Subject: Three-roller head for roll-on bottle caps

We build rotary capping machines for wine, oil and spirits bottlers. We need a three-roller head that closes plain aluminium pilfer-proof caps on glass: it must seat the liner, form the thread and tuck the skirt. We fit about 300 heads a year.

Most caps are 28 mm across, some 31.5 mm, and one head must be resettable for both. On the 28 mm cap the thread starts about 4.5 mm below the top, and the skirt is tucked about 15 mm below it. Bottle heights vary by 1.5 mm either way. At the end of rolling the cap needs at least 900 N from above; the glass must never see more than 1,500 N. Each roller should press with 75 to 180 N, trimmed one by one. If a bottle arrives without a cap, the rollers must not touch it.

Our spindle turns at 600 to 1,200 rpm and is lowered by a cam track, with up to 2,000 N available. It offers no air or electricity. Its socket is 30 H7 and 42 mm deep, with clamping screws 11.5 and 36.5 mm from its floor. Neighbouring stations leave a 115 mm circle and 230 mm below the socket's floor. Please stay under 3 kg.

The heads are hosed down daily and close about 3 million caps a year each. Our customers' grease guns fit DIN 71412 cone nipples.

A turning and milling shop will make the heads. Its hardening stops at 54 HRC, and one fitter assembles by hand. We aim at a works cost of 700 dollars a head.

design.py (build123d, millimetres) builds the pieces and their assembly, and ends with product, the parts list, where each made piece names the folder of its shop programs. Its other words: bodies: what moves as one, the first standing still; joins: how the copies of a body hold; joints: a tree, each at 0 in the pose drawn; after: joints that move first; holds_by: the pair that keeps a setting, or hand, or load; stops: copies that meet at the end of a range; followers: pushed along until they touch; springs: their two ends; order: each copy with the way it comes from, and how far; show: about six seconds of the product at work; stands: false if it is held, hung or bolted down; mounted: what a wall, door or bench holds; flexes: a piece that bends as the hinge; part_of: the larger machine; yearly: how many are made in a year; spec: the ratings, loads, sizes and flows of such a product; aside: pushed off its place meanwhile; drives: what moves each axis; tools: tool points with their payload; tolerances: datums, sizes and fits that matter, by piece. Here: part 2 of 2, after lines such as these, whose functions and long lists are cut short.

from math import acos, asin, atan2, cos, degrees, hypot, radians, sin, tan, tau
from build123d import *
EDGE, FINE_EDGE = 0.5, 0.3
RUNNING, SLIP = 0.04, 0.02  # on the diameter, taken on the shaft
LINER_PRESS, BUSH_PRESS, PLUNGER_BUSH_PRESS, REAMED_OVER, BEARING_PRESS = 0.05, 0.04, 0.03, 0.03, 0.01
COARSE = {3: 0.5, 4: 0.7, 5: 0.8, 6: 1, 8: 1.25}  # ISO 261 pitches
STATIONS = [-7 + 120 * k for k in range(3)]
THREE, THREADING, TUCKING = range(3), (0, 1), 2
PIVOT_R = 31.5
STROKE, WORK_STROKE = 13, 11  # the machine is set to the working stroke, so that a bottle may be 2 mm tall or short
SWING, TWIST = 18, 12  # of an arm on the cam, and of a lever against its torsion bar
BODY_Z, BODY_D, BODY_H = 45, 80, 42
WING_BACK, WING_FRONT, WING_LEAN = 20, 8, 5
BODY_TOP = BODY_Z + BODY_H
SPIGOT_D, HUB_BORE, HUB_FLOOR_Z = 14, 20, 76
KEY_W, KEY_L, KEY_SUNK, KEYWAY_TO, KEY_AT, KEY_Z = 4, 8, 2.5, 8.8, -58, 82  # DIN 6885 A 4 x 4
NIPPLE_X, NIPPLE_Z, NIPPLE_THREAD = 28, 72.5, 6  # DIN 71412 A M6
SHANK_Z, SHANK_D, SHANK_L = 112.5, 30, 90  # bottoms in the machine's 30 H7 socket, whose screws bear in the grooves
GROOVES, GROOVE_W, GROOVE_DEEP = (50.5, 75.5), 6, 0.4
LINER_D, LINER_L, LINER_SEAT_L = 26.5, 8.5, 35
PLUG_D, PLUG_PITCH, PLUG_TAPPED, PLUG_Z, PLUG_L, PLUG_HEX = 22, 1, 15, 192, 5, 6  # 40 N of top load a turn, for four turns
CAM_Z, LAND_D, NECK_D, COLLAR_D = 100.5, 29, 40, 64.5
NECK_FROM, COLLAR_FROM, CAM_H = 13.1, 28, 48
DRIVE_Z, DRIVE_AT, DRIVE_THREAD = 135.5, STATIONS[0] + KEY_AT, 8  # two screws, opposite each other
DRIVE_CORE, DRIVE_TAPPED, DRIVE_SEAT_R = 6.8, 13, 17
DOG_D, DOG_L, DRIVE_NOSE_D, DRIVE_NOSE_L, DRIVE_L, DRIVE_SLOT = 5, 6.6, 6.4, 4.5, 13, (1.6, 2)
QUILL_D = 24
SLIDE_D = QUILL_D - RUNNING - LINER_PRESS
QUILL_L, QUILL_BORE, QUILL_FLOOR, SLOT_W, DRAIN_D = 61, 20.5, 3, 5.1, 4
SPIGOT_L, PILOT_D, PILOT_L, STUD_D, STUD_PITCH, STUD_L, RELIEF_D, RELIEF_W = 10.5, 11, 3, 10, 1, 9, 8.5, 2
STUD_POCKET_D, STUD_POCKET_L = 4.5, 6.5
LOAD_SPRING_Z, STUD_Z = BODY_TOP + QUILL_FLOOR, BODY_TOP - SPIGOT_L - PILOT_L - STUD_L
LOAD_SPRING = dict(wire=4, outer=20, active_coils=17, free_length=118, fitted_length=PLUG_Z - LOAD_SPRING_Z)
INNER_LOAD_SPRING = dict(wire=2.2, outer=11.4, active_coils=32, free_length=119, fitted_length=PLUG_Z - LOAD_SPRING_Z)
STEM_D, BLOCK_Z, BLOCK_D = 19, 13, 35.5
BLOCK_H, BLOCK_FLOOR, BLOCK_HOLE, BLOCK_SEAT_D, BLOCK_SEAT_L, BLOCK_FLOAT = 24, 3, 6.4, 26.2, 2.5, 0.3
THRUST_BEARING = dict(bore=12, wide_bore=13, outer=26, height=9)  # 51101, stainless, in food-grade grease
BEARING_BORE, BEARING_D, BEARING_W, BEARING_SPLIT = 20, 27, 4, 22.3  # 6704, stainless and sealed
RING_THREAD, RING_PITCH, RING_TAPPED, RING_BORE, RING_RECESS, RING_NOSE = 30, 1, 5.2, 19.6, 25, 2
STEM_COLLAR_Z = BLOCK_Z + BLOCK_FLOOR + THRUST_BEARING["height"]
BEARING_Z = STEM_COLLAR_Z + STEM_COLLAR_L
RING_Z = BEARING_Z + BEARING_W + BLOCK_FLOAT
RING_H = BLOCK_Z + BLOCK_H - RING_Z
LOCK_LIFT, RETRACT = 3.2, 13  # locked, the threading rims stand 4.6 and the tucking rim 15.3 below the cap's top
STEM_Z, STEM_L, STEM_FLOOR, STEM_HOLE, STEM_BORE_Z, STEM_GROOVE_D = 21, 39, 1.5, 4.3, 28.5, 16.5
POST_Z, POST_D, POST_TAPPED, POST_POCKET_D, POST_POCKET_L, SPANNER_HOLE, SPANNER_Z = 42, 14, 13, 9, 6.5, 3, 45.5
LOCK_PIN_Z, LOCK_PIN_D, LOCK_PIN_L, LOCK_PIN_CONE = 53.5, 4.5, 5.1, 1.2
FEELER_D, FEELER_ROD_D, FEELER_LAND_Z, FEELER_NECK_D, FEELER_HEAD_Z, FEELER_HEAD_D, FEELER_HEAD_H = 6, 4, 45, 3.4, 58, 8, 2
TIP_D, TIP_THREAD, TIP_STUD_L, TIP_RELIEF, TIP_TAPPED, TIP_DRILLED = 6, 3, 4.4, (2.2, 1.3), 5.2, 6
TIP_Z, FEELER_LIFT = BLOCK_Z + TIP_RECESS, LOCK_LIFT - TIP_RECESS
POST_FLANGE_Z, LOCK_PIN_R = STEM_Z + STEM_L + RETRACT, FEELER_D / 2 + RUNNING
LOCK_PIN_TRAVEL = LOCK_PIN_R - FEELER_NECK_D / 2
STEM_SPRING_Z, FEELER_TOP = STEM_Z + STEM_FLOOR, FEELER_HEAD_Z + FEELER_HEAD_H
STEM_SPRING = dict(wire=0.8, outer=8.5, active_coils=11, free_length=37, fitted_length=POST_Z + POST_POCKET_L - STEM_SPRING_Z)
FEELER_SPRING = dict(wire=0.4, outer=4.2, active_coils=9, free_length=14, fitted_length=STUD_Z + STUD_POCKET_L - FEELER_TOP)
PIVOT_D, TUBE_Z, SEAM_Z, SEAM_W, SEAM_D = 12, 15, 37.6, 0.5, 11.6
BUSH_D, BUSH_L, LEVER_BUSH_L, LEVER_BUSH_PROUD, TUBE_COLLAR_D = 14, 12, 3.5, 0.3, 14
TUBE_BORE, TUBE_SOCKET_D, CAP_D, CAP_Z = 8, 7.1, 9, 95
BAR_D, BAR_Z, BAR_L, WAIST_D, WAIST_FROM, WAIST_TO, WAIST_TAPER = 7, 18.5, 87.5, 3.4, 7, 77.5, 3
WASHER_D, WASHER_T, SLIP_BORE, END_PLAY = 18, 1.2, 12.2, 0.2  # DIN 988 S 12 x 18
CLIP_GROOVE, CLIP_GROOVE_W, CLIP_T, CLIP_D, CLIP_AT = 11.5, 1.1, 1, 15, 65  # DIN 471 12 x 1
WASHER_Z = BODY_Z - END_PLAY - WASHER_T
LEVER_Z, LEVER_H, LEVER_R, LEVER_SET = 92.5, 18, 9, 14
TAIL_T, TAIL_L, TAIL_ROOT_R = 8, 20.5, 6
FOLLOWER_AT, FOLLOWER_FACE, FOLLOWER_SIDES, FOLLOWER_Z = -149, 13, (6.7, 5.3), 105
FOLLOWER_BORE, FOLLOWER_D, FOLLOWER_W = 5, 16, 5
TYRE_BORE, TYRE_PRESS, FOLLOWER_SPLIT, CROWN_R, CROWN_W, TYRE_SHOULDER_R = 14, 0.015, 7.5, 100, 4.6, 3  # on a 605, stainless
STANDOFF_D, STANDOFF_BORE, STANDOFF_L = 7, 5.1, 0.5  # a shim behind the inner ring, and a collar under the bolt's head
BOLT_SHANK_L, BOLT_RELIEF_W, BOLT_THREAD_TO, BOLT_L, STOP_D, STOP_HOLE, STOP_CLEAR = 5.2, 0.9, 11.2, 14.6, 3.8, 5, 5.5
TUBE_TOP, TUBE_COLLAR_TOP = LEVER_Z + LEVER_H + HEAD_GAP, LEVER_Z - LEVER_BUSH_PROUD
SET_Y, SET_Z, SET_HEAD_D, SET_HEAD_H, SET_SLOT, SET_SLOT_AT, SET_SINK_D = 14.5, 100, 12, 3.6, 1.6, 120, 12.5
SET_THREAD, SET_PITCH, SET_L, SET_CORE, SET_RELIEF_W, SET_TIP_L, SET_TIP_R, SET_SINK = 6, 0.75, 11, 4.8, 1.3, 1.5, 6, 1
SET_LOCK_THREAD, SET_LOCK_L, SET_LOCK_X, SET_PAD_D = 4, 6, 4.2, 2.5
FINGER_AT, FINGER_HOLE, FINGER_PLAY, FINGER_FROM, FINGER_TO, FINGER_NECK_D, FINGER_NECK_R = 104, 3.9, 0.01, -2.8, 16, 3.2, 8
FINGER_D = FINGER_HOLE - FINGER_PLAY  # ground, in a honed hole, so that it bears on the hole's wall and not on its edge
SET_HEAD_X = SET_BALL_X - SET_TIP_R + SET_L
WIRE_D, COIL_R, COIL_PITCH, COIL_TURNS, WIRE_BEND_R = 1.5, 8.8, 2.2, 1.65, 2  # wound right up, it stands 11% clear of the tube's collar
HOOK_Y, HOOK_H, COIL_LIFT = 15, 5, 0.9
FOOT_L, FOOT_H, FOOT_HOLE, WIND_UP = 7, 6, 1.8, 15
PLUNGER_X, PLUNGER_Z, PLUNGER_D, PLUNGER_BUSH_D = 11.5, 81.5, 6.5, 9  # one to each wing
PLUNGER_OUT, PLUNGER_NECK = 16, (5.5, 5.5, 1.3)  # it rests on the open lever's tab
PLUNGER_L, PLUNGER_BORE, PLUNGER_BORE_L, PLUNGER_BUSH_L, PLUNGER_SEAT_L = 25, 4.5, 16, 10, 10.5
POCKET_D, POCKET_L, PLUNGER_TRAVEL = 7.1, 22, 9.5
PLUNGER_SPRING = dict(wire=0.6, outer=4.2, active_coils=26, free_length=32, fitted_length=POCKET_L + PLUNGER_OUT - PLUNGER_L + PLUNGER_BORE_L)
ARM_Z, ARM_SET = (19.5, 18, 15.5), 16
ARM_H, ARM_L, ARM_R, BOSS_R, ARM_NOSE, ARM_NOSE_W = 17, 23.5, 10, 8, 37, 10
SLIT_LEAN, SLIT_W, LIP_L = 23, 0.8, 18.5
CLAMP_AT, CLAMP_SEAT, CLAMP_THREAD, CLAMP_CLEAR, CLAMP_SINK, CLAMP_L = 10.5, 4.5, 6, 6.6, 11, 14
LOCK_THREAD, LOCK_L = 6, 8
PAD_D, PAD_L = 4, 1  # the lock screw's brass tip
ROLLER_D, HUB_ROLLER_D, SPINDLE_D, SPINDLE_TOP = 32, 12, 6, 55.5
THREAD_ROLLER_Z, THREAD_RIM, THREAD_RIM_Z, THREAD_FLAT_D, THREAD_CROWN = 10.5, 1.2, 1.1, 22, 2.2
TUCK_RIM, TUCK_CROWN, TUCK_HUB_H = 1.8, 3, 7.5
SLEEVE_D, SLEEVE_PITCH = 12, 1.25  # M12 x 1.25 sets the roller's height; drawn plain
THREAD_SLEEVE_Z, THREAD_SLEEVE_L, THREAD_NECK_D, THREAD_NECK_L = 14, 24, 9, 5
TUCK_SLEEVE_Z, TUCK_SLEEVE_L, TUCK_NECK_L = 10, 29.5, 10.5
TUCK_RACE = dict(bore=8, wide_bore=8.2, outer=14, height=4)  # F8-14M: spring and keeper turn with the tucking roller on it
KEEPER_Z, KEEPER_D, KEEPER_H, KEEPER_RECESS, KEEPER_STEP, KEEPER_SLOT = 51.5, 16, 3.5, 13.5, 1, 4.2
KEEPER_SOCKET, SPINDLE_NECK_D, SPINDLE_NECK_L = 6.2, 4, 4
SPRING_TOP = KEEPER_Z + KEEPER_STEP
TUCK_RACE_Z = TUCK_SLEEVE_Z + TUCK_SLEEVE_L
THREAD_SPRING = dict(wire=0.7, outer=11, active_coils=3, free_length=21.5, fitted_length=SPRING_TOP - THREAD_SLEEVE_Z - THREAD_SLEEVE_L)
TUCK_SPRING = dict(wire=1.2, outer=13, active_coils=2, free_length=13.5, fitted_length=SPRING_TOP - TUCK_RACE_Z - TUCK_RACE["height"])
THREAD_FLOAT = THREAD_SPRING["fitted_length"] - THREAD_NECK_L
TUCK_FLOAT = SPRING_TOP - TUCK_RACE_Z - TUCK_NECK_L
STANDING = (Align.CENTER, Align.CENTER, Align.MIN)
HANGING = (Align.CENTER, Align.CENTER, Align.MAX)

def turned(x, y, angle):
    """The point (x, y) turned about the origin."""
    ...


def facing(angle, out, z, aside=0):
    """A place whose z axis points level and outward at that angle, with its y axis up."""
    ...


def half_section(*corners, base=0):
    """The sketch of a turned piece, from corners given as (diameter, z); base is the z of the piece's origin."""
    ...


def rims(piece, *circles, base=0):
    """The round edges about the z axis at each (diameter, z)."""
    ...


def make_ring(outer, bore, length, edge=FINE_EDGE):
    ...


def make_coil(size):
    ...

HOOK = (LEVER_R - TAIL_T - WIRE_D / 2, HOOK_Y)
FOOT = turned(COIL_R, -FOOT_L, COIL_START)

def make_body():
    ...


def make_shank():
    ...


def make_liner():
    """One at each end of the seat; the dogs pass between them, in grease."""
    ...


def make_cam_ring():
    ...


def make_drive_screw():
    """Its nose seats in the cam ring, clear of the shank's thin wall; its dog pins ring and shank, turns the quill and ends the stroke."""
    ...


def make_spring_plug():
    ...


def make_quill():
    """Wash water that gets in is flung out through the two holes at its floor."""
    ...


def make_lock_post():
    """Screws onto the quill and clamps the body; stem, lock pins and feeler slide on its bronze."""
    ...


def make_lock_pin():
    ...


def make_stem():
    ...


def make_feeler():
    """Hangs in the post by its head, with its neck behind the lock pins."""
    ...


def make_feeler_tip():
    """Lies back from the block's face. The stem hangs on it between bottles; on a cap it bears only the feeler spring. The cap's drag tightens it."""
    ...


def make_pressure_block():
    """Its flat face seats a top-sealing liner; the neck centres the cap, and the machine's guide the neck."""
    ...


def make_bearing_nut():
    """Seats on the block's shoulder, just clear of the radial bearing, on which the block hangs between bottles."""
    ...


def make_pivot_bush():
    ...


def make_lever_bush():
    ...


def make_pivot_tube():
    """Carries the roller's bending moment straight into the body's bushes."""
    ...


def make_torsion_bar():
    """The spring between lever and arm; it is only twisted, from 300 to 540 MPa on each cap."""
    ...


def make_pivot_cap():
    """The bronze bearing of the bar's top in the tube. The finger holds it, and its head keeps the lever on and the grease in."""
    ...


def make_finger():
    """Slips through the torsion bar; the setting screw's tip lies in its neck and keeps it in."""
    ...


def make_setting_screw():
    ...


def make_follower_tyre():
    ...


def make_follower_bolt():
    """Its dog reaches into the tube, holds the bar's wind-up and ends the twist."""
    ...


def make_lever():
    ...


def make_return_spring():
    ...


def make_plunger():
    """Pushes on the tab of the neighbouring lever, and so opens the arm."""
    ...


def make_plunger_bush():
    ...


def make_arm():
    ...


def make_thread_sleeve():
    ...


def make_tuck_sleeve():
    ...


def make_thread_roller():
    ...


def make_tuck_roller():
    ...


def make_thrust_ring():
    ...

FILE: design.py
def make_keeper():
    """Slides onto the spindle's neck; the spring then lifts its socket over the spindle's head."""
    web = KEEPER_H - KEEPER_STEP
    with BuildPart() as keeper:
        revolve(half_section((KEEPER_RECESS, 0), (KEEPER_D, 0), (KEEPER_D, KEEPER_H), (KEEPER_SOCKET, KEEPER_H), (KEEPER_SOCKET, web), (0, web),
                             (0, KEEPER_STEP), (KEEPER_RECESS, KEEPER_STEP)), Axis.Z)
        chamfer(rims(keeper, (KEEPER_D, 0), (KEEPER_D, KEEPER_H)), FINE_EDGE)
        with BuildSketch(), Locations((KEEPER_D / 2, 0)):
            SlotCenterToCenter(KEEPER_D, KEEPER_SLOT)
        extrude(amount=KEEPER_H, mode=Mode.SUBTRACT)
    return keeper.part


def make_load_spring():
    return make_coil(LOAD_SPRING)


def make_inner_load_spring():
    return make_coil(INNER_LOAD_SPRING)


def make_stem_spring():
    return make_coil(STEM_SPRING)


def make_feeler_spring():
    return make_coil(FEELER_SPRING)


def make_plunger_spring():
    return make_coil(PLUNGER_SPRING)


def make_thread_spring():
    return make_coil(THREAD_SPRING)


def make_tuck_spring():
    return make_coil(TUCK_SPRING)


# Bought parts, to their standards' sizes
def make_clamp_screw(head_d=10, head_h=6, key=5, socket=3.3):
    with BuildPart() as screw:
        Cylinder(head_d / 2, head_h, align=STANDING)
        Cylinder(CLAMP_THREAD / 2, CLAMP_L, align=HANGING)
        chamfer(rims(screw, (head_d, head_h), (CLAMP_THREAD, -CLAMP_L)), EDGE)
        with BuildSketch(Plane.XY.offset(head_h)):
            RegularPolygon(key / 2, 6, major_radius=False, rotation=30)
        extrude(amount=-socket, mode=Mode.SUBTRACT)
    return screw.part


def make_lock_screw(d=LOCK_THREAD, length=LOCK_L, pad=PAD_D):
    with BuildPart() as screw:
        Cylinder(d / 2, length, align=HANGING)
        chamfer(screw.edges().filter_by(GeomType.CIRCLE), EDGE)
        Cylinder(pad / 2, length + PAD_L, align=HANGING)
        with BuildSketch():
            RegularPolygon(d / 4, 6, major_radius=False, rotation=30)
        extrude(amount=-d / 2 - EDGE, mode=Mode.SUBTRACT)
    return screw.part


def make_shaft_washer(size, share=0.7):
    """A thrust ball bearing's tight washer with its balls and cage, standing on its back."""
    washer, top, cage_bore, cage = (1 - share) * size["height"], share * size["height"], size["wide_bore"], size["outer"] - EDGE
    with BuildPart() as race:
        revolve(half_section((size["bore"], 0), (size["outer"], 0), (size["outer"], washer), (cage, washer), (cage, top), (cage_bore, top), (cage_bore, washer),
                             (size["bore"], washer)), Axis.Z)
        chamfer(rims(race, (size["bore"], 0), (size["outer"], 0)), FINE_EDGE)
    return race.part


def make_housing_washer(size, share=0.3):
    return make_ring(size["outer"], size["wide_bore"], share * size["height"])


def make_grease_nipple(thread_l=5, flats=7, hex_h=3, neck_d=4.5, head_d=6.5, tip_d=3.5, height=10):
    with BuildPart() as nipple:
        revolve(half_section((0, -thread_l), (NIPPLE_THREAD, -thread_l), (NIPPLE_THREAD, hex_h), (neck_d, hex_h + 2), (head_d, height - 3.5),
                             (head_d, height - 2), (tip_d, height), (0, height)), Axis.Z)
        fillet(rims(nipple, (head_d, height - 3.5), (head_d, height - 2)), 2)
        with BuildSketch():
            RegularPolygon(flats / 2, 6, major_radius=False, rotation=30)
        extrude(amount=hex_h)
        with Locations((0, 0, height)):
            Hole(1, EDGE)
    return nipple.part


def make_outer_ring(outer, split, width, gap=0.1):
    """A ball bearing's outer ring with its two shields."""
    blank = make_ring(outer, split + gap, width)
    with BuildPart() as ring:
        add(blank)
        with Locations((0, 0, 0), (0, 0, width)):
            Cylinder((2 * outer + split) / 6, 2 * FINE_EDGE, mode=Mode.SUBTRACT)
    return ring.part


def make_key():
    with BuildPart() as key:
        with BuildSketch():
            SlotOverall(KEY_L, KEY_W, rotation=90)
        extrude(amount=KEY_W)
    return key.part


def make_circlip(ear_d=3.4, ear_hole=1.7, gap=1):
    ears = [(CLIP_D / 2, side * (ear_d + gap) / 2) for side in (1, -1)]
    with BuildPart() as clip:
        with BuildSketch():
            Circle(CLIP_D / 2)
            with Locations(ears):
                Circle(ear_d / 2 + 0.1)
                Circle(ear_hole / 2, mode=Mode.SUBTRACT)
            Circle(CLIP_GROOVE / 2, mode=Mode.SUBTRACT)
            Rectangle(CLIP_D, gap, align=(Align.MIN, Align.CENTER), mode=Mode.SUBTRACT)
        extrude(amount=CLIP_T)
    return clip.part


# Places
def on_axis(z, angle=0):
    return Pos(0, 0, z) * Rot(0, 0, angle)


def upside_down(place):
    return place * Rot(180, 0, 0)


def on_pivot(k, z, angle=LEVER_SET):
    return Rot(0, 0, STATIONS[k]) * Pos(PIVOT_R, 0, z) * Rot(0, 0, angle)


def on_follower(k, out):
    return on_pivot(k, FOLLOWER_Z) * facing(FOLLOWER_AT, FOLLOWER_FACE + out, 0)


def on_lock_pin(k):
    return facing(STATIONS[k], LOCK_PIN_R, LOCK_PIN_Z)


def on_plunger(k, out):
    return facing(STATIONS[k] - 90, WING_BACK + out, PLUNGER_Z, PLUNGER_X)


def on_arm(k, angle, out, aside=0):
    return on_pivot(k, ARM_Z[k], ARM_SET) * facing(angle, out, ARM_H / 2, aside)


def on_roller(k, z):
    return on_pivot(k, z, ARM_SET) * Pos(0, ARM_L, 0)


def spot(place):
    return list(place.position)


def way(place, x=0, y=0, z=1):
    return list((place * Pos(x, y, z)).position - place.position)


if __name__ == "__main__":
    drive_screw, bush, tube, bar, lever, arm = make_drive_screw(), make_pivot_bush(), make_pivot_tube(), make_torsion_bar(), make_lever(), make_arm()
    lever_bush, cap, finger, return_spring, lock_pin = make_lever_bush(), make_pivot_cap(), make_finger(), make_return_spring(), make_lock_pin()
    plunger, plunger_bush, plunger_spring = make_plunger(), make_plunger_bush(), make_plunger_spring()
    thread_sleeve, thread_roller, thread_spring, keeper = make_thread_sleeve(), make_thread_roller(), make_thread_spring(), make_keeper()
    clamp_screw, lock_screw, bolt, tyre = make_clamp_screw(), make_lock_screw(), make_follower_bolt(), make_follower_tyre()
    setting_screw, setting_lock = make_setting_screw(), make_lock_screw(SET_LOCK_THREAD, SET_LOCK_L, SET_PAD_D)
    liner, plug, nipple, circlip = make_liner(), make_spring_plug(), make_grease_nipple(), make_circlip()
    pivot_washer, bolt_washer = make_ring(WASHER_D, SLIP_BORE, WASHER_T), make_ring(STANDOFF_D, STANDOFF_BORE, STANDOFF_L, edge=0)
    follower_inner = make_ring(FOLLOWER_SPLIT, FOLLOWER_BORE, FOLLOWER_W)
    follower_outer = make_outer_ring(TYRE_BORE, FOLLOWER_SPLIT, FOLLOWER_W)
    assembly = Compound(children=[
        on_axis(BODY_Z, STATIONS[0]) * make_body(),  # Body-1
        on_axis(SHANK_Z, DRIVE_AT) * make_shank(),  # Shank-1
        *[on_axis(SHANK_Z + z) * liner for z in (LINER_SEAT_L - LINER_L, 0)],  # Liner
        on_axis(CAM_Z, DRIVE_AT) * make_cam_ring(),  # Cam ring-1
        *[facing(DRIVE_AT + a, DRIVE_SEAT_R, DRIVE_Z) * drive_screw for a in (0, 180)],  # Drive screw
        *[on_axis(z) * plug for z in (PLUG_Z, PLUG_Z + PLUG_L)],  # Spring plug
        on_axis(LOAD_SPRING_Z) * make_load_spring(),  # Load spring-1
        on_axis(LOAD_SPRING_Z) * make_inner_load_spring(),  # Inner load spring-1
        on_axis(BODY_TOP, DRIVE_AT) * make_quill(),  # Quill-1
        facing(DRIVE_AT, SPIGOT_D / 2 - KEY_SUNK, KEY_Z) * make_key(),  # Parallel key-1
        on_axis(POST_Z, STATIONS[0]) * make_lock_post(),  # Lock post-1
        *[on_lock_pin(k) * lock_pin for k in THREE],  # Lock pin
        on_axis(STEM_Z) * make_feeler(),  # Feeler-1
        on_axis(TIP_Z) * make_feeler_tip(),  # Feeler tip-1
        on_axis(FEELER_TOP) * make_feeler_spring(),  # Feeler spring-1
        on_axis(STEM_Z) * make_stem(),  # Stem-1
        on_axis(STEM_SPRING_Z) * make_stem_spring(),  # Stem spring-1
        upside_down(on_axis(STEM_COLLAR_Z)) * make_shaft_washer(THRUST_BEARING),  # Thrust bearing upper-1
        on_axis(BLOCK_Z + BLOCK_FLOOR) * make_housing_washer(THRUST_BEARING),  # Thrust bearing lower-1
        on_axis(BEARING_Z) * make_ring(BEARING_SPLIT, BEARING_BORE, BEARING_W),  # Block bearing inner-1
        on_axis(BEARING_Z) * make_outer_ring(BEARING_D, BEARING_SPLIT, BEARING_W),  # Block bearing outer-1
        on_axis(RING_Z) * make_bearing_nut(),  # Bearing nut-1
        on_axis(BLOCK_Z) * make_pressure_block(),  # Pressure block-1
        *[on_pivot(k, z) * bush for z in (BODY_Z, BODY_TOP - BUSH_L) for k in THREE],  # Pivot bush
        *[facing(a - 90, WING_BACK, NIPPLE_Z, NIPPLE_X) * nipple for a in STATIONS],  # Grease nipple
        *[on_plunger(k, -PLUNGER_BUSH_L) * plunger_bush for k in THREE],  # Plunger bush
        *[on_plunger(k, -POCKET_L) * plunger_spring for k in THREE],  # Plunger spring
        *[on_plunger(k, PLUNGER_OUT - PLUNGER_L) * plunger for k in THREE],  # Plunger
        *[on_pivot(k, TUBE_Z) * tube for k in THREE],  # Pivot tube
        *[on_pivot(k, BAR_Z, LEVER_SET + FINGER_AT) * bar for k in THREE],  # Torsion bar
        *[on_pivot(k, CAP_Z) * cap for k in THREE],  # Pivot cap
        *[on_pivot(k, SET_Z) * facing(FINGER_AT, 0, 0) * finger for k in THREE],  # Finger
        *[on_pivot(k, LEVER_Z) * lever for k in THREE],  # Lever
        *[on_pivot(k, z) * lever_bush for z in (TUBE_COLLAR_TOP, LEVER_Z + LEVER_H + LEVER_BUSH_PROUD - LEVER_BUSH_L) for k in THREE],  # Lever bush

        *[on_pivot(k, BODY_TOP + COIL_LIFT) * return_spring for k in THREE],  # Return spring
        *[on_pivot(k, SET_Z) * facing(0, SET_HEAD_X, 0, SET_Y) * Rot(0, 0, SET_SLOT_AT) * setting_screw for k in THREE],  # Setting screw
        *[on_pivot(k, SET_Z + SET_THREAD / 2 + PAD_L + SET_LOCK_L) * Pos(SET_LOCK_X, SET_Y) * setting_lock for k in THREE],  # Setting lock screw
        *[on_follower(k, 0) * bolt_washer for k in THREE],  # Bolt washer
        *[on_follower(k, STANDOFF_L) * follower_inner for k in THREE],  # Follower inner
        *[on_follower(k, STANDOFF_L) * follower_outer for k in THREE],  # Follower outer
        *[on_follower(k, STANDOFF_L + FOLLOWER_W / 2) * tyre for k in THREE],  # Follower tyre
        *[on_follower(k, STANDOFF_L + FOLLOWER_W) * bolt for k in THREE],  # Follower bolt
        *[on_pivot(k, WASHER_Z) * pivot_washer for k in THREE],  # Pivot washer
        *[on_pivot(k, WASHER_Z - CLIP_T, CLIP_AT) * circlip for k in THREE],  # Circlip
        *[on_pivot(k, ARM_Z[k], ARM_SET) * arm for k in THREE],  # Arm
        *[on_arm(k, -SLIT_LEAN, CLAMP_SEAT, CLAMP_AT) * clamp_screw for k in THREE],  # Clamp screw
        *[on_arm(k, 90, ARM_L + SLEEVE_D / 2 + PAD_L + LOCK_L) * lock_screw for k in THREE],  # Lock screw
        *[on_roller(k, THREAD_SLEEVE_Z) * thread_sleeve for k in THREADING],  # Thread sleeve
        *[on_roller(k, THREAD_ROLLER_Z) * thread_roller for k in THREADING],  # Thread roller
        *[on_roller(k, THREAD_SLEEVE_Z + THREAD_SLEEVE_L) * thread_spring for k in THREADING],  # Thread spring
        on_roller(TUCKING, TUCK_SLEEVE_Z) * make_tuck_sleeve(),  # Tuck sleeve-1
        on_roller(TUCKING, 0) * make_tuck_roller(),  # Tuck roller-1
        on_roller(TUCKING, TUCK_HUB_H) * make_thrust_ring(),  # Thrust ring-1
        on_roller(TUCKING, TUCK_RACE_Z) * make_shaft_washer(TUCK_RACE),  # Tuck bearing lower-1
        upside_down(on_roller(TUCKING, TUCK_RACE_Z + TUCK_RACE["height"])) * make_housing_washer(TUCK_RACE),  # Tuck bearing upper-1
        on_roller(TUCKING, TUCK_RACE_Z + TUCK_RACE["height"]) * make_tuck_spring(),  # Tuck spring-1
        *[on_roller(k, KEEPER_Z) * keeper for k in THREE],  # Keeper
    ])


def made(folder, material, finish="stainless steel", **more):
    return {"folder": folder, "material": material, "finish": finish, **more}


def bought(name, **more):
    return {"bought": name, "finish": "stainless steel", **more}


def thread(male, d, pitch, start, end):
    """A thread between two points, or two heights on the z axis."""
    start, end = (p if isinstance(p, list) else [0, 0, p] for p in (start, end))
    return {"male": male, "d": d, "pitch": pitch, "from": start, "to": end}


def of(k, *names):
    """The copies at station k."""
    return [f"{name}-{k + 1}" for name in names]


def roller_copy(k, name):
    return f"Tuck {name}-1" if k == TUCKING else f"Thread {name}-{k + 1}"


def each(joint, value):
    """That value for the joint at all three stations."""
    return {joint.format(k + 1): value for k in THREE}


def held(*features):
    return {"general": "ISO 2768-mK", "features": list(features)}


def band(d, z, size, about=(0, 0), angle=90):
    """A close diameter about an upright axis, named by a point of its skin."""
    x, y = turned(d / 2, 0, angle)
    return {"at": [about[0] + x, about[1] + y, z], "size": size}


def level(x, y, z, place=0.05):
    """A face whose height is held closely."""
    return {"at": [x, y, z], "place": place}


def cross_hole(place, d, size):
    return {"at": spot(place), "d": d, "size": size}


def dog_hole(x, z, size):
    return {"at": [x, 0, z], "d": DOG_D, "size": size, "position": RUNNING}


def put(copies, direction, travel):
    return {"put": copies, "from": direction, "travel": travel}


UP, DOWN = [0, 0, 1], [0, 0, -1]
FREE_CUTTING, AUSTENITIC, HARDENING, BRONZE = "stainless steel 303", "stainless steel 304", "stainless steel 420", "phosphor bronze"
SPRING_WIRE = "stainless spring steel 301"
FLOAT = [TUCK_FLOAT if k == TUCKING else THREAD_FLOAT for k in THREE]
ROLLER_SPRING_Z = [SPRING_TOP - (TUCK_SPRING if k == TUCKING else THREAD_SPRING)["fitted_length"] for k in THREE]


def side_load(k, newtons):
    rim = spot(on_roller(k, TUCK_RIM / 2 if k == TUCKING else THREAD_ROLLER_Z + THREAD_RIM_Z))
    return {"on": roller_copy(k, "roller"), "newtons": newtons, "way": list(Vector(*rim[:2]).normalized()), "at": rim}


def pivot_steps(k):
    """All goes together with the bar slack, and comes apart again once the setting screw is backed off."""
    outward, follower = on_pivot(k, 0), way(on_follower(k, 0))
    inward = [-v for v in follower]
    return [
        put(of(k, "Return spring"), UP, 20),
        {"group": f"pivot {k + 1}", "steps": [
            {"put": of(k, "Pivot tube")},
            put(of(k, "Torsion bar"), UP, 100),  # its hard knurl cuts its own splines, down to the socket's floor
            {"group": f"lever {k + 1}", "steps": [{"put": of(k, "Lever")}, put(of(k, "Lever bush"), DOWN, 20), put(of(k + 3, "Lever bush"), UP, 10)]},
            put([f"@lever {k + 1}"], UP, 35),
            put(of(k, "Pivot cap"), UP, 25),
            put(of(k, "Finger"), way(outward * facing(FINGER_AT, 0, 0)), 35),
            {"group": f"follower {k + 1}", "steps": [
                {"put": of(k, "Follower tyre")},
                put(of(k, "Follower inner", "Follower outer"), follower, 10),  # pressed flush, with retaining compound
                put(of(k, "Follower bolt"), follower, 20),
                put(of(k, "Bolt washer"), inward, 20)]},
            put([f"@follower {k + 1}"], follower, 20),  # with thread lock
            put(of(k, "Setting screw"), way(outward, 1, 0, 0), 15),  # 2.7 turns past first touch, then trimmed against a force gauge
            put(of(k, "Setting lock screw"), UP, 15)]},
        put([f"@pivot {k + 1}"], UP, 100),
        put(of(k, "Pivot washer"), DOWN, 35),
        put(of(k, "Circlip"), DOWN, 35)]


def arm_steps(k):
    nose, tucking = way(on_arm(k, 90, 0)), k == TUCKING
    return [
        {"group": f"arm {k + 1}", "steps": [
            {"put": of(k, "Arm")},
            put([roller_copy(k, "sleeve")], UP, 35),
            put(of(k, "Lock screw"), nose, 15),  # its brass tip locks the sleeve; with light thread lock
            *([{"group": "tuck roller", "steps": [{"put": ["Tuck roller-1"]}, put(["Thrust ring-1"], UP, 55)]},
               put(["@tuck roller"], DOWN, 55), put(["Tuck bearing lower-1", "Tuck bearing upper-1"], UP, 25)]
              if tucking else [put([roller_copy(k, "roller")], DOWN, 55)]),
            put([roller_copy(k, "spring")], UP, 25),
            {"put": of(k, "Keeper"), "path": [[0, 0, -KEEPER_STEP - 0.2], way(on_roller(k, 0), -KEEPER_D, 0, 0)]}]},
        put([f"@arm {k + 1}"], DOWN, 60),
        put(of(k, "Clamp screw"), way(on_arm(k, -SLIT_LEAN, 0)), 25)]  # at 6 N m the arm holds 18 N m; with light thread lock


product = {
    "name": "Three-roller ROPP bottle capping head",
    "yearly": 300,
    "part_of": "bottle capping machine",
    "stands": False,
    "mounted": ["Shank-1"],
    "pieces": {
        "Body": made("body", AUSTENITIC),
        "Shank": made("shank", FREE_CUTTING, threads=[thread(False, PLUG_D, PLUG_PITCH, SHANK_L, SHANK_L - PLUG_TAPPED)]),
        "Liner": made("liner", BRONZE, "bronze"),
        "Cam ring": made("cam_ring", HARDENING, threads=[
            thread(False, DRIVE_THREAD, COARSE[DRIVE_THREAD], *([s * (COLLAR_D / 2 - depth), 0, DRIVE_Z - CAM_Z] for depth in (0, DRIVE_TAPPED))) for s in (1, -1)]),
        "Drive screw": made("drive_screw", HARDENING, "blackened steel", threads=[thread(True, DRIVE_THREAD, COARSE[DRIVE_THREAD], DRIVE_L, DRIVE_NOSE_L)]),
        "Spring plug": made("spring_plug", BRONZE, "bronze", threads=[thread(True, PLUG_D, PLUG_PITCH, PLUG_L, 0)]),
        "Load spring": made("load_spring", SPRING_WIRE),
        "Inner load spring": made("inner_load_spring", SPRING_WIRE),
        "Quill": made("quill", HARDENING, threads=[thread(True, STUD_D, STUD_PITCH, -SPIGOT_L - PILOT_L - RELIEF_W, STUD_Z - BODY_TOP)]),
        "Lock post": made("lock_post", BRONZE, "bronze", threads=[thread(False, STUD_D, STUD_PITCH, *(HUB_FLOOR_Z - POST_Z - depth for depth in (PILOT_L, POST_TAPPED)))]),
        "Lock pin": made("lock_pin", HARDENING),
        "Feeler": made("feeler", HARDENING, threads=[thread(True, TIP_THREAD, COARSE[TIP_THREAD], -TIP_RELIEF[1], -TIP_STUD_L)]),
        "Feeler tip": made("feeler_tip", BRONZE, "bronze", threads=[thread(False, TIP_THREAD, COARSE[TIP_THREAD], STEM_Z - TIP_Z, STEM_Z - TIP_Z - TIP_TAPPED)]),
        "Feeler spring": made("feeler_spring", SPRING_WIRE),
        "Stem": made("stem", HARDENING),
        "Stem spring": made("stem_spring", SPRING_WIRE),
        "Bearing nut": made("bearing_nut", FREE_CUTTING, threads=[thread(True, RING_THREAD, RING_PITCH, RING_H, RING_NOSE)]),
        "Pressure block": made("pressure_block", FREE_CUTTING, threads=[thread(False, RING_THREAD, RING_PITCH, BLOCK_H, BLOCK_H - RING_H)]),
        "Pivot bush": made("pivot_bush", BRONZE, "bronze"),
        "Plunger bush": made("plunger_bush", BRONZE, "bronze"),
        "Plunger spring": made("plunger_spring", SPRING_WIRE),
        "Plunger": made("plunger", FREE_CUTTING),
        "Pivot tube": made("pivot_tube", FREE_CUTTING),
        "Torsion bar": made("torsion_bar", HARDENING),
        "Pivot cap": made("pivot_cap", BRONZE, "nickel"),
        "Finger": made("finger", HARDENING),
        "Setting screw": made("setting_screw", HARDENING, threads=[thread(True, SET_THREAD, SET_PITCH, -SET_RELIEF_W, SET_TIP_L - SET_L)]),
        "Lever": made("lever", FREE_CUTTING, threads=[
            thread(False, SET_THREAD, SET_PITCH, *([x, SET_Y, SET_Z - LEVER_Z] for x in (LEVER_R - SET_SINK, LEVER_R - TAIL_T))),
            thread(False, FOLLOWER_BORE, COARSE[FOLLOWER_BORE], *(spot(facing(FOLLOWER_AT, out, FOLLOWER_Z - LEVER_Z)) for out in (FOLLOWER_FACE, BUSH_D / 2)))]),
        "Lever bush": made("lever_bush", BRONZE, "bronze"),
        "Follower tyre": made("follower_tyre", HARDENING),
        "Follower bolt": made("follower_bolt", HARDENING, threads=[thread(True, FOLLOWER_BORE, COARSE[FOLLOWER_BORE], -BOLT_SHANK_L - BOLT_RELIEF_W, -BOLT_THREAD_TO)]),
        "Return spring": made("return_spring", SPRING_WIRE),
        "Arm": made("arm", FREE_CUTTING, threads=[thread(False, SLEEVE_D, SLEEVE_PITCH, [0, ARM_L, ARM_H], [0, ARM_L, 0])]),
        # The "dark steel" of sleeves and keepers is black nickel on bronze, with the running faces left bare
        "Thread sleeve": made("thread_sleeve", BRONZE, "dark steel", threads=[thread(True, SLEEVE_D, SLEEVE_PITCH, THREAD_SLEEVE_L, 0)]),
        "Tuck sleeve": made("tuck_sleeve", BRONZE, "dark steel", threads=[thread(True, SLEEVE_D, SLEEVE_PITCH, TUCK_SLEEVE_L, 0)]),
        "Thread roller": made("thread_roller", HARDENING),
        "Tuck roller": made("tuck_roller", HARDENING),
        "Thread spring": made("thread_spring", SPRING_WIRE),
        "Tuck spring": made("tuck_spring", SPRING_WIRE),
        "Thrust ring": made("thrust_ring", FREE_CUTTING),
        "Keeper": made("keeper", BRONZE, "dark steel"),
        "Parallel key": bought("parallel key DIN 6885 A 4x4x8", material="stainless steel 316", grams=1),
        "Thrust bearing upper": bought("thrust ball bearing 51101, 12x26x9, stainless", material=HARDENING, grams=14),
        "Thrust bearing lower": bought("thrust ball bearing 51101, 12x26x9, stainless", material=HARDENING, grams=8),
        "Block bearing inner": bought("ball bearing 6704-2RS, 20x27x4, stainless", material=HARDENING, grams=2),
        "Block bearing outer": bought("ball bearing 6704-2RS, 20x27x4, stainless", material=HARDENING, grams=4),
        "Follower inner": bought("ball bearing 605-2RS C3, 5x14x5, stainless", material=HARDENING, grams=1),
        "Follower outer": bought("ball bearing 605-2RS C3, 5x14x5, stainless", material=HARDENING, grams=2.5),
        "Tuck bearing lower": bought("thrust ball bearing F8-14M, 8x14x4, stainless", material=HARDENING, grams=1.4),
        "Tuck bearing upper": bought("thrust ball bearing F8-14M, 8x14x4, stainless", material=HARDENING, grams=0.8),
        "Bolt washer": bought("shim washer 5x7x0.5", material=AUSTENITIC, grams=0.1),
        "Pivot washer": bought("support washer DIN 988 12x18x1.2", material=AUSTENITIC, grams=1.3),
        "Circlip": bought("circlip DIN 471 12x1", material=SPRING_WIRE, grams=0.6, flexible=True),
        "Clamp screw": bought(f"ISO4762 M{CLAMP_THREAD}x{CLAMP_L}"),
        "Lock screw": bought("set screw M6x8 with brass tip", material=AUSTENITIC, grams=1.3, threads=[thread(True, LOCK_THREAD, COARSE[LOCK_THREAD], 0, -LOCK_L)]),
        "Setting lock screw": bought("set screw M4x6 with brass tip", material=AUSTENITIC, grams=0.5,
                                     threads=[thread(True, SET_LOCK_THREAD, COARSE[SET_LOCK_THREAD], 0, -SET_LOCK_L)]),
        "Grease nipple": bought("grease nipple DIN 71412 A M6", material=FREE_CUTTING, grams=3, threads=[thread(True, NIPPLE_THREAD, COARSE[NIPPLE_THREAD], 0, -5)]),
    },
    # The machine holds, turns and lowers the shank; the pressure block comes first because it stands still on the cap
    # Springs, washers and the thrust ring lie free between two bodies, and are listed with one of them
    "bodies": {
        "pressure block": ["Pressure block-1", "Bearing nut-1", "Block bearing outer-1", "Thrust bearing lower-1"],
        "stem": ["Stem-1", "Block bearing inner-1", "Thrust bearing upper-1"],
        "carrier": ["Body-1", "Quill-1", "Parallel key-1", "Lock post-1", "Load spring-1", "Inner load spring-1", "Stem spring-1", "Feeler spring-1",
                    *[f"Pivot bush-{n + 1}" for n in range(6)], *[c for k in THREE for c in of(k, "Grease nipple", "Plunger bush", "Plunger spring", "Return spring")]],
        "feeler": ["Feeler-1", "Feeler tip-1"],
        **{f"lock pin {k + 1}": of(k, "Lock pin") for k in THREE},
        "shank": ["Shank-1", "Liner-1", "Liner-2", "Cam ring-1", "Drive screw-1", "Drive screw-2", "Spring plug-1", "Spring plug-2"],
        **{f"arm {k + 1}": [*of(k, "Pivot tube", "Pivot washer", "Circlip", "Arm", "Clamp screw", "Lock screw"), roller_copy(k, "sleeve"),
                            roller_copy(k, "spring"), *["Tuck bearing lower-1"] * (k == TUCKING)] for k in THREE},
        **{f"lever {k + 1}": of(k, "Lever", "Lever bush", "Torsion bar", "Pivot cap", "Finger", "Setting screw", "Setting lock screw", "Follower inner", "Bolt washer",
                                "Follower bolt") + of(k + 3, "Lever bush") for k in THREE},
        **{f"follower {k + 1}": of(k, "Follower tyre", "Follower outer") for k in THREE},
        "tuck race": ["Tuck bearing upper-1"],
        **{f"plunger {k + 1}": of(k, "Plunger") for k in THREE},
        **{f"roller {k + 1}": [roller_copy(k, "roller"), *["Thrust ring-1"] * (k == TUCKING)] for k in THREE},
        **{f"keeper {k + 1}": of(k, "Keeper") for k in THREE},
    },
    # Liners and bushes go in with retaining compound too, which keeps wash water out of their seats
    "joins": [
        *[[f"Liner-{n}", "Shank-1", "press"] for n in (1, 2)],
        ["Block bearing inner-1", "Stem-1", "press"],
        *[[f"Pivot bush-{n + 1}", "Body-1", "press"] for n in range(6)],
        *[[*of(k, "Plunger bush"), "Body-1", "press"] for k in THREE],
        *[[*of(n, "Lever bush"), *of(n % 3, "Lever"), "press"] for n in range(6)],
        *[[*of(k, "Follower outer", "Follower tyre"), "press"] for k in THREE],
        *[[*of(k, "Torsion bar", "Pivot tube"), "press"] for k in THREE],
        *[[*of(k, "Arm", "Pivot tube"), "clamp"] for k in THREE],
        *[[*of(k, "Circlip", "Pivot tube"), "snap"] for k in THREE],
    ],
    "joints": [
        {"name": "rotation", "type": "hinge", "on": "pressure block", "moves": "stem", "at": [0, 0, BEARING_Z + BEARING_W / 2], "axis": DOWN},
        {"name": "retract", "type": "slide", "on": "stem", "moves": "carrier", "at": [0, 0, LOCK_PIN_Z], "axis": DOWN, "range": [0, RETRACT],
         "holds_by": "load"},  # the bottle pushes it in, and the stem spring returns it
        {"name": "feeler", "type": "slide", "on": "carrier", "moves": "feeler", "at": [0, 0, LOCK_PIN_Z], "axis": UP, "range": [0, LOCK_LIFT],
         "after": {"retract": LOCK_LIFT}, "holds_by": "load"},  # a cap lifts it by FEELER_LIFT, short of its stop on the stem, and the feeler spring returns it
        # The head's spin flings the lock pins outward, and the rising feeler cams them there.
        *[{"name": f"lock pin {k + 1}", "type": "slide", "on": "carrier", "moves": f"lock pin {k + 1}", "at": spot(on_lock_pin(k) * Pos(0, 0, LOCK_PIN_L / 2)),
           "axis": way(on_lock_pin(k), z=-1), "range": [0, LOCK_PIN_TRAVEL]} for k in THREE],
        {"name": "stroke", "type": "slide", "on": "carrier", "moves": "shank", "at": [0, 0, DRIVE_Z], "axis": DOWN, "range": [0, STROKE],
         "holds_by": "load"},  # the bottle pushes it in, and the load spring returns it
        # A swing's range takes in the cam's lift; a hand can close the arm 2 degrees more, until its plunger bottoms
        *[{"name": f"swing {k + 1}", "type": "hinge", "on": "carrier", "moves": f"arm {k + 1}", "at": spot(on_pivot(k, BODY_Z + BODY_H / 2)), "axis": UP,
           "range": [0, SWING]} for k in THREE],
        # The cap holds the arm back while the lever goes on, which winds up the torsion bar.
        *[{"name": f"twist {k + 1}", "type": "hinge", "on": f"arm {k + 1}", "moves": f"lever {k + 1}", "at": spot(on_pivot(k, SET_Z)),
           "axis": UP, "range": [0, TWIST], "flexes": f"Torsion bar-{k + 1}", "after": {"stroke": STROKE}} for k in THREE],
        *[{"name": f"follower {k + 1}", "type": "hinge", "on": f"lever {k + 1}", "moves": f"follower {k + 1}",
           "at": spot(on_follower(k, STANDOFF_L + FOLLOWER_W / 2)), "axis": way(on_follower(k, 0))} for k in THREE],
        *[{"name": f"plunger {k + 1}", "type": "slide", "on": "carrier", "moves": f"plunger {k + 1}", "at": spot(on_plunger(k, 0)),
           "axis": way(on_plunger(k, 0), z=-1), "range": [0, PLUNGER_TRAVEL]} for k in THREE],
        *[{"name": f"roller {k + 1}", "type": "turn-slide", "on": f"arm {k + 1}", "moves": f"roller {k + 1}", "at": spot(on_roller(k, ARM_Z[k] + ARM_H / 2)),
           "axis": DOWN, "range": [0, FLOAT[k]]} for k in THREE],
        # A threading spindle turns in its bronze keeper, under 5 to 9 N; the tucking spindle takes keeper and spring round on their race.
        *[{"name": f"keeper {k + 1}", "type": "hinge", "on": f"roller {k + 1}", "moves": f"keeper {k + 1}", "at": spot(on_roller(k, KEEPER_Z + KEEPER_H / 2)),
           "axis": UP} for k in THREE],
        {"name": "tuck race", "type": "hinge", "on": f"arm {TUCKING + 1}", "moves": "tuck race", "at": spot(on_roller(TUCKING, TUCK_RACE_Z + TUCK_RACE["height"] / 2)), "axis": DOWN},
    ],
    "stops": [
        {"joint": "retract", "at": 0, "between": ["Stem-1", "Feeler tip-1"]},
        {"joint": "retract", "at": RETRACT, "between": ["Stem-1", "Lock post-1"]},
        {"joint": "feeler", "at": 0, "between": ["Feeler-1", "Lock post-1"]},
        {"joint": "feeler", "at": LOCK_LIFT, "between": ["Feeler tip-1", "Stem-1"]},
        *[{"joint": f"twist {k + 1}", "at": at, "between": of(k, "Follower bolt", "Pivot tube")} for k in THREE for at in (0, TWIST)],
        *[{"joint": "stroke", "at": at, "between": ["Drive screw-1", "Quill-1"]} for at in (0, STROKE)],
        *[{"joint": f"roller {k + 1}.slide", "at": 0, "between": ["Thrust ring-1" if k == TUCKING else roller_copy(k, "roller"), roller_copy(k, "sleeve")]} for k in THREE],
        *[{"joint": f"roller {k + 1}.slide", "at": FLOAT[k], "between": [*of(k, "Keeper"), roller_copy(k, "sleeve")]} for k in THREE],
    ],
    "followers": [
        *[{"joint": f"swing {k + 1}", "between": [*of(k, "Follower tyre"), "Cam ring-1"], "toward": -1} for k in THREE],
        *[{"joint": f"lock pin {k + 1}", "between": [*of(k, "Lock pin"), "Stem-1"], "toward": -1} for k in THREE],
        *[{"joint": f"plunger {k + 1}", "between": of(k, "Plunger") + of((k - 1) % 3, "Lever"), "toward": -1} for k in THREE],
    ],
    "springs": [
        *[{"copy": copy, "from": ["carrier", [0, 0, LOAD_SPRING_Z]], "to": ["shank", [0, 0, PLUG_Z]]} for copy in ("Load spring-1", "Inner load spring-1")],
        {"copy": "Stem spring-1", "from": ["stem", [0, 0, STEM_SPRING_Z]], "to": ["carrier", [0, 0, POST_Z + POST_POCKET_L]]},
        {"copy": "Feeler spring-1", "from": ["feeler", [0, 0, FEELER_TOP]], "to": ["carrier", [0, 0, STUD_Z + STUD_POCKET_L]]},
        *[{"copy": f"Return spring-{k + 1}", "from": ["carrier", spot(on_pivot(k, BODY_TOP + COIL_LIFT) * Pos(*FOOT, -FOOT_H))],
           "to": [f"lever {k + 1}", spot(on_pivot(k, BODY_TOP + COIL_LIFT) * Pos(*HOOK, COIL_PITCH * COIL_TURNS + HOOK_H))]} for k in THREE],
        *[{"copy": f"Plunger spring-{k + 1}", "from": ["carrier", spot(on_plunger(k, -POCKET_L))],
           "to": [f"plunger {k + 1}", spot(on_plunger(k, PLUNGER_SPRING["fitted_length"] - POCKET_L))]} for k in THREE],
        *[{"copy": roller_copy(k, "spring"), "from": ["tuck race" if k == TUCKING else f"arm {k + 1}", spot(on_roller(k, ROLLER_SPRING_Z[k]))],
           "to": [f"keeper {k + 1}", spot(on_roller(k, SPRING_TOP))]} for k in THREE],
    ],
    "drives": [],  # no motor, cable or board of its own: the capping machine works it through the shank
    "tools": [{"on": "Pressure block-1", "at": [0, 0, BLOCK_Z], "payload_kg": 0}],  # the bottle brings its own cap
    "order": [
        {"put": ["Body-1"]},
        put([f"Pivot bush-{n}" for n in (1, 2, 3)], DOWN, 20),
        put([f"Pivot bush-{n}" for n in (4, 5, 6)], UP, 20),
        *[put(of(k, name), way(on_plunger(k, 0)), 35) for k in THREE for name in ("Plunger bush", "Grease nipple", "Plunger spring", "Plunger")],
        *[step for k in THREE for step in pivot_steps(k)],
        {"group": "quill", "steps": [{"put": ["Quill-1"]}, put(["Parallel key-1"], way(facing(DRIVE_AT, 0, 0)), 15)]},
        put(["@quill"], UP, 70),
        put(["Feeler spring-1"], DOWN, 60),
        {"group": "post", "steps": [{"put": ["Lock post-1"]}, put(["Feeler-1"], UP, 65), *[put(of(k, "Lock pin"), way(on_lock_pin(k)), 10) for k in THREE]]},  # in grease
        put(["@post"], DOWN, 65),  # screwed on by a hook spanner, with thread lock
        {"group": "stem", "steps": [{"put": ["Stem-1"]}, put(["Block bearing inner-1", "Block bearing outer-1"], UP, 40), put(["Stem spring-1"], UP, 45)]},
        {"group": "block", "steps": [
            {"put": ["Pressure block-1"]},
            put(["Thrust bearing lower-1", "Thrust bearing upper-1"], UP, 30),
            put(["@stem"], UP, 25),
            put(["Bearing nut-1"], UP, 40)]},  # with thread lock; the top load does not pass through it
        {**put(["@block"], DOWN, 55), "aside": {f"Lock pin-{k + 1}": way(on_lock_pin(k), z=-LOCK_PIN_TRAVEL) for k in THREE}},
        put(["Feeler tip-1"], DOWN, 15),  # with thread lock, while the block is pushed up to bare the feeler's rod
        *[step for k in (*THREADING, TUCKING) for step in arm_steps(k)],
        {"group": "shank", "steps": [{"put": ["Shank-1"]}, put(["Liner-1"], DOWN, 40), put(["Liner-2"], DOWN, 15), put(["Cam ring-1"], DOWN, 45)]},
        put(["@shank"], UP, 55),  # a hand closes the arms, to spread the followers
        *[put([f"Drive screw-{n + 1}"], way(facing(DRIVE_AT + 180 * n, 0, 0)), 30) for n in range(2)],  # with thread lock
        put(["Load spring-1"], UP, 120),
        put(["Inner load spring-1"], UP, 120),
        put(["Spring plug-1"], UP, 30),  # pressed down by its key with 250 N to start the thread
        put(["Spring plug-2"], UP, 30),  # jams the first at the set top load
    ],
    "show": [
        {"move": {"rotation": 120, "retract": LOCK_LIFT, "feeler": FEELER_LIFT}, "seconds": 0.7, "steady": True},
        {"move": {"rotation": 240, "stroke": WORK_STROKE / 2, **each("follower {}", 50)}, "seconds": 0.7, "steady": True},
        {"move": {"rotation": 360, "stroke": WORK_STROKE, **each("follower {}", 100), **each("twist {}", TWIST / 4)}, "seconds": 0.7, "steady": True},
        {"move": {"rotation": 690, "roller 1.slide": 5, "roller 2.slide": 5, "roller 3.slide": 1.5, "tuck race": 300, **each("roller {}.turn", 300)}, "seconds": 1.9, "steady": True},
        {"move": {"rotation": 780, "stroke": WORK_STROKE / 2, **each("follower {}", 50), **each("twist {}", 0)}, "seconds": 0.5, "steady": True},
        {"move": {"rotation": 870, "stroke": 0, **each("follower {}", 0)}, "seconds": 0.5, "steady": True},
        {"move": {"rotation": 960, "retract": 0, "feeler": 0, **each("roller {}.slide", 0)}, "seconds": 0.5, "steady": True},
        {"move": {"rotation": 1080, "retract": RETRACT}, "seconds": 0.7, "steady": True},  # a bottle without a cap
        {"move": {"rotation": 1200, "retract": 0}, "seconds": 0.7, "steady": True},
    ],
    "tolerances": {
        "Body": held(band(SPIGOT_D, KEY_Z - BODY_Z, "H7"), level(PIVOT_R, -BUSH_D, 0), level(PIVOT_R, BUSH_D / 2 + 1, BODY_H),
                     *[band(BUSH_D, BUSH_L / 2, "H7", turned(PIVOT_R, 0, 120 * k)) for k in THREE],
                     *[cross_hole(facing(120 * k - 90, WING_BACK - PLUNGER_BUSH_L / 2, PLUNGER_Z - BODY_Z, PLUNGER_X), PLUNGER_BUSH_D, "H7") for k in THREE]),
        "Shank": held(*[band(SHANK_D - RUNNING, z, "js7") for z in (LINER_L, *(z + 2 * GROOVE_W for z in GROOVES))],
                      band(LINER_D, LINER_L / 2, "H7"), dog_hole(SHANK_D / 2 - 1, DRIVE_Z - SHANK_Z, "H7")),
        "Cam ring": held(band(SHANK_D, COLLAR_FROM, "H7"), band(NECK_D, COLLAR_FROM - 5, "js8"), dog_hole(SHANK_D / 2 + 1, DRIVE_Z - CAM_Z, "H10")),
        "Drive screw": held(band(DOG_D - RUNNING, -DOG_L / 2, "h7")),
        "Liner": held(band(LINER_D + LINER_PRESS, LINER_L / 2, "js7"), band(QUILL_D, LINER_L / 2, "H7")),
        "Quill": held(band(SLIDE_D, QUILL_L / 2, "h6"), band(SPIGOT_D - SLIP, -SPIGOT_L / 2, "js6"), band(PILOT_D - SLIP, -SPIGOT_L - PILOT_L / 2, "js7")),
        "Lock post": held(band(POST_D - RUNNING, FEELER_TOP - POST_Z, "js7"), band(FEELER_D, FEELER_HEAD_Z - POST_Z - 1, "H7"), band(PILOT_D, HUB_FLOOR_Z - POST_Z - PILOT_L / 2, "H7"),
                          *[cross_hole(facing(120 * k, POST_D / 2 - 2, LOCK_PIN_Z - POST_Z), LOCK_PIN_D, "H7") for k in THREE]),
        "Lock pin": held(band(LOCK_PIN_D - RUNNING, LOCK_PIN_L / 2, "js7"), level(0, 0, LOCK_PIN_L, 0.02)),
        "Feeler": held(band(FEELER_D - RUNNING, FEELER_LAND_Z + 2 - STEM_Z, "js6")),
        "Feeler tip": held(level(0, 0, 0)),
        "Stem": held(band(BEARING_BORE + BEARING_PRESS, BEARING_Z + BEARING_W / 2 - STEM_Z, "js5"), band(THRUST_BEARING["bore"] - SLIP, 2, "js6"), band(POST_D, POST_Z - STEM_Z, "H7"),
                     level((STEM_HOLE + TIP_D) / 4, 0, 0)),
        "Pressure block": held(band(BEARING_D, BEARING_Z + BEARING_W / 2 - BLOCK_Z, "H7"), level(BLOCK_SEAT_D / 2, 0, 0)),
        "Pivot bush": held(band(BUSH_D + BUSH_PRESS, BUSH_L / 2, "js7"), band(PIVOT_D + REAMED_OVER, BUSH_L / 2, "H7")),
        "Lever bush": held(band(BUSH_D + BUSH_PRESS, LEVER_BUSH_L / 2, "js7"), band(PIVOT_D + REAMED_OVER, LEVER_BUSH_L / 2, "H7")),

        "Pivot tube": held(*[band(PIVOT_D - RUNNING, z - TUBE_Z, "js7", angle=0) for z in (BAR_Z + WAIST_FROM, NIPPLE_Z, SET_Z)], band(CAP_D, SET_Z - TUBE_Z, "H7", angle=0),
                           level((TUBE_COLLAR_D + PIVOT_D) / 4, 0, BODY_TOP - TUBE_Z), level((CLIP_GROOVE + PIVOT_D) / 4, 0, WASHER_Z - CLIP_T - TUBE_Z)),
        "Pivot cap": held(band(CAP_D - RUNNING, SET_Z - CAP_Z, "js7", angle=0), band(BAR_D, SET_Z - CAP_Z, "H7", angle=0)),
        "Torsion bar": held(band(WAIST_D, BAR_L / 2, "js8"), band(BAR_D - RUNNING, SET_Z - BAR_Z, "js7"),
                            cross_hole(facing(0, FINGER_HOLE / 2, SET_Z - BAR_Z), FINGER_HOLE, "H6")),
        "Finger": held(band(FINGER_D, 0, "js6")),
        "Lever": held(band(BUSH_D, LEVER_H / 2, "H7", angle=0)),
        "Follower tyre": held(band(TYRE_BORE - TYRE_PRESS, 0, "js6")),
        "Follower bolt": held(band(FOLLOWER_BORE - BEARING_PRESS, -BOLT_SHANK_L / 2, "h6")),
        "Plunger bush": held(band(PLUNGER_BUSH_D + PLUNGER_BUSH_PRESS, PLUNGER_BUSH_L / 2, "js7"), band(PLUNGER_D, PLUNGER_BUSH_L / 2, "H7")),
        "Plunger": held(band(PLUNGER_D - RUNNING - PLUNGER_BUSH_PRESS, PLUNGER_BUSH_L / 2, "js8")),
        "Arm": held(band(PIVOT_D, ARM_H / 2, "H7", angle=-90)),
        "Thread sleeve": held(band(SPINDLE_D, SPINDLE_D, "H7")),
        "Tuck sleeve": held(band(SPINDLE_D, SPINDLE_D, "H7"), band(TUCK_RACE["bore"] - RUNNING, TUCK_SLEEVE_L + TUCK_NECK_L / 2, "js8")),
        **{name: held(band(SPINDLE_D - RUNNING, SPINDLE_TOP / 2, "js6")) for name in ("Thread roller", "Tuck roller")},
    },
    "spec": {
        "grams": 2600,
        "use": "wet",
        "rpm": 1200,
        # The motor and its 2000 N are the capping machine's, which lowers the shank by a cam track
        # A roller presses with 245 N at most: on the glass bead, with its setting screw right in and the head turning slowly.
        "work": [{"drive": "stroke", "by": "motor", "out": f"swing {k + 1}", "travel": 16, "newtons": 5500, "rated": 2000} for k in THREE],
        # The block bears the top load and, while the followers climb, the thrust of the ramp.
        "loads": [{"on": "Pressure block-1", "newtons": 1500, "way": UP, "at": [0, 0, BLOCK_Z]}, *[side_load(k, 245) for k in THREE]],
    },
}
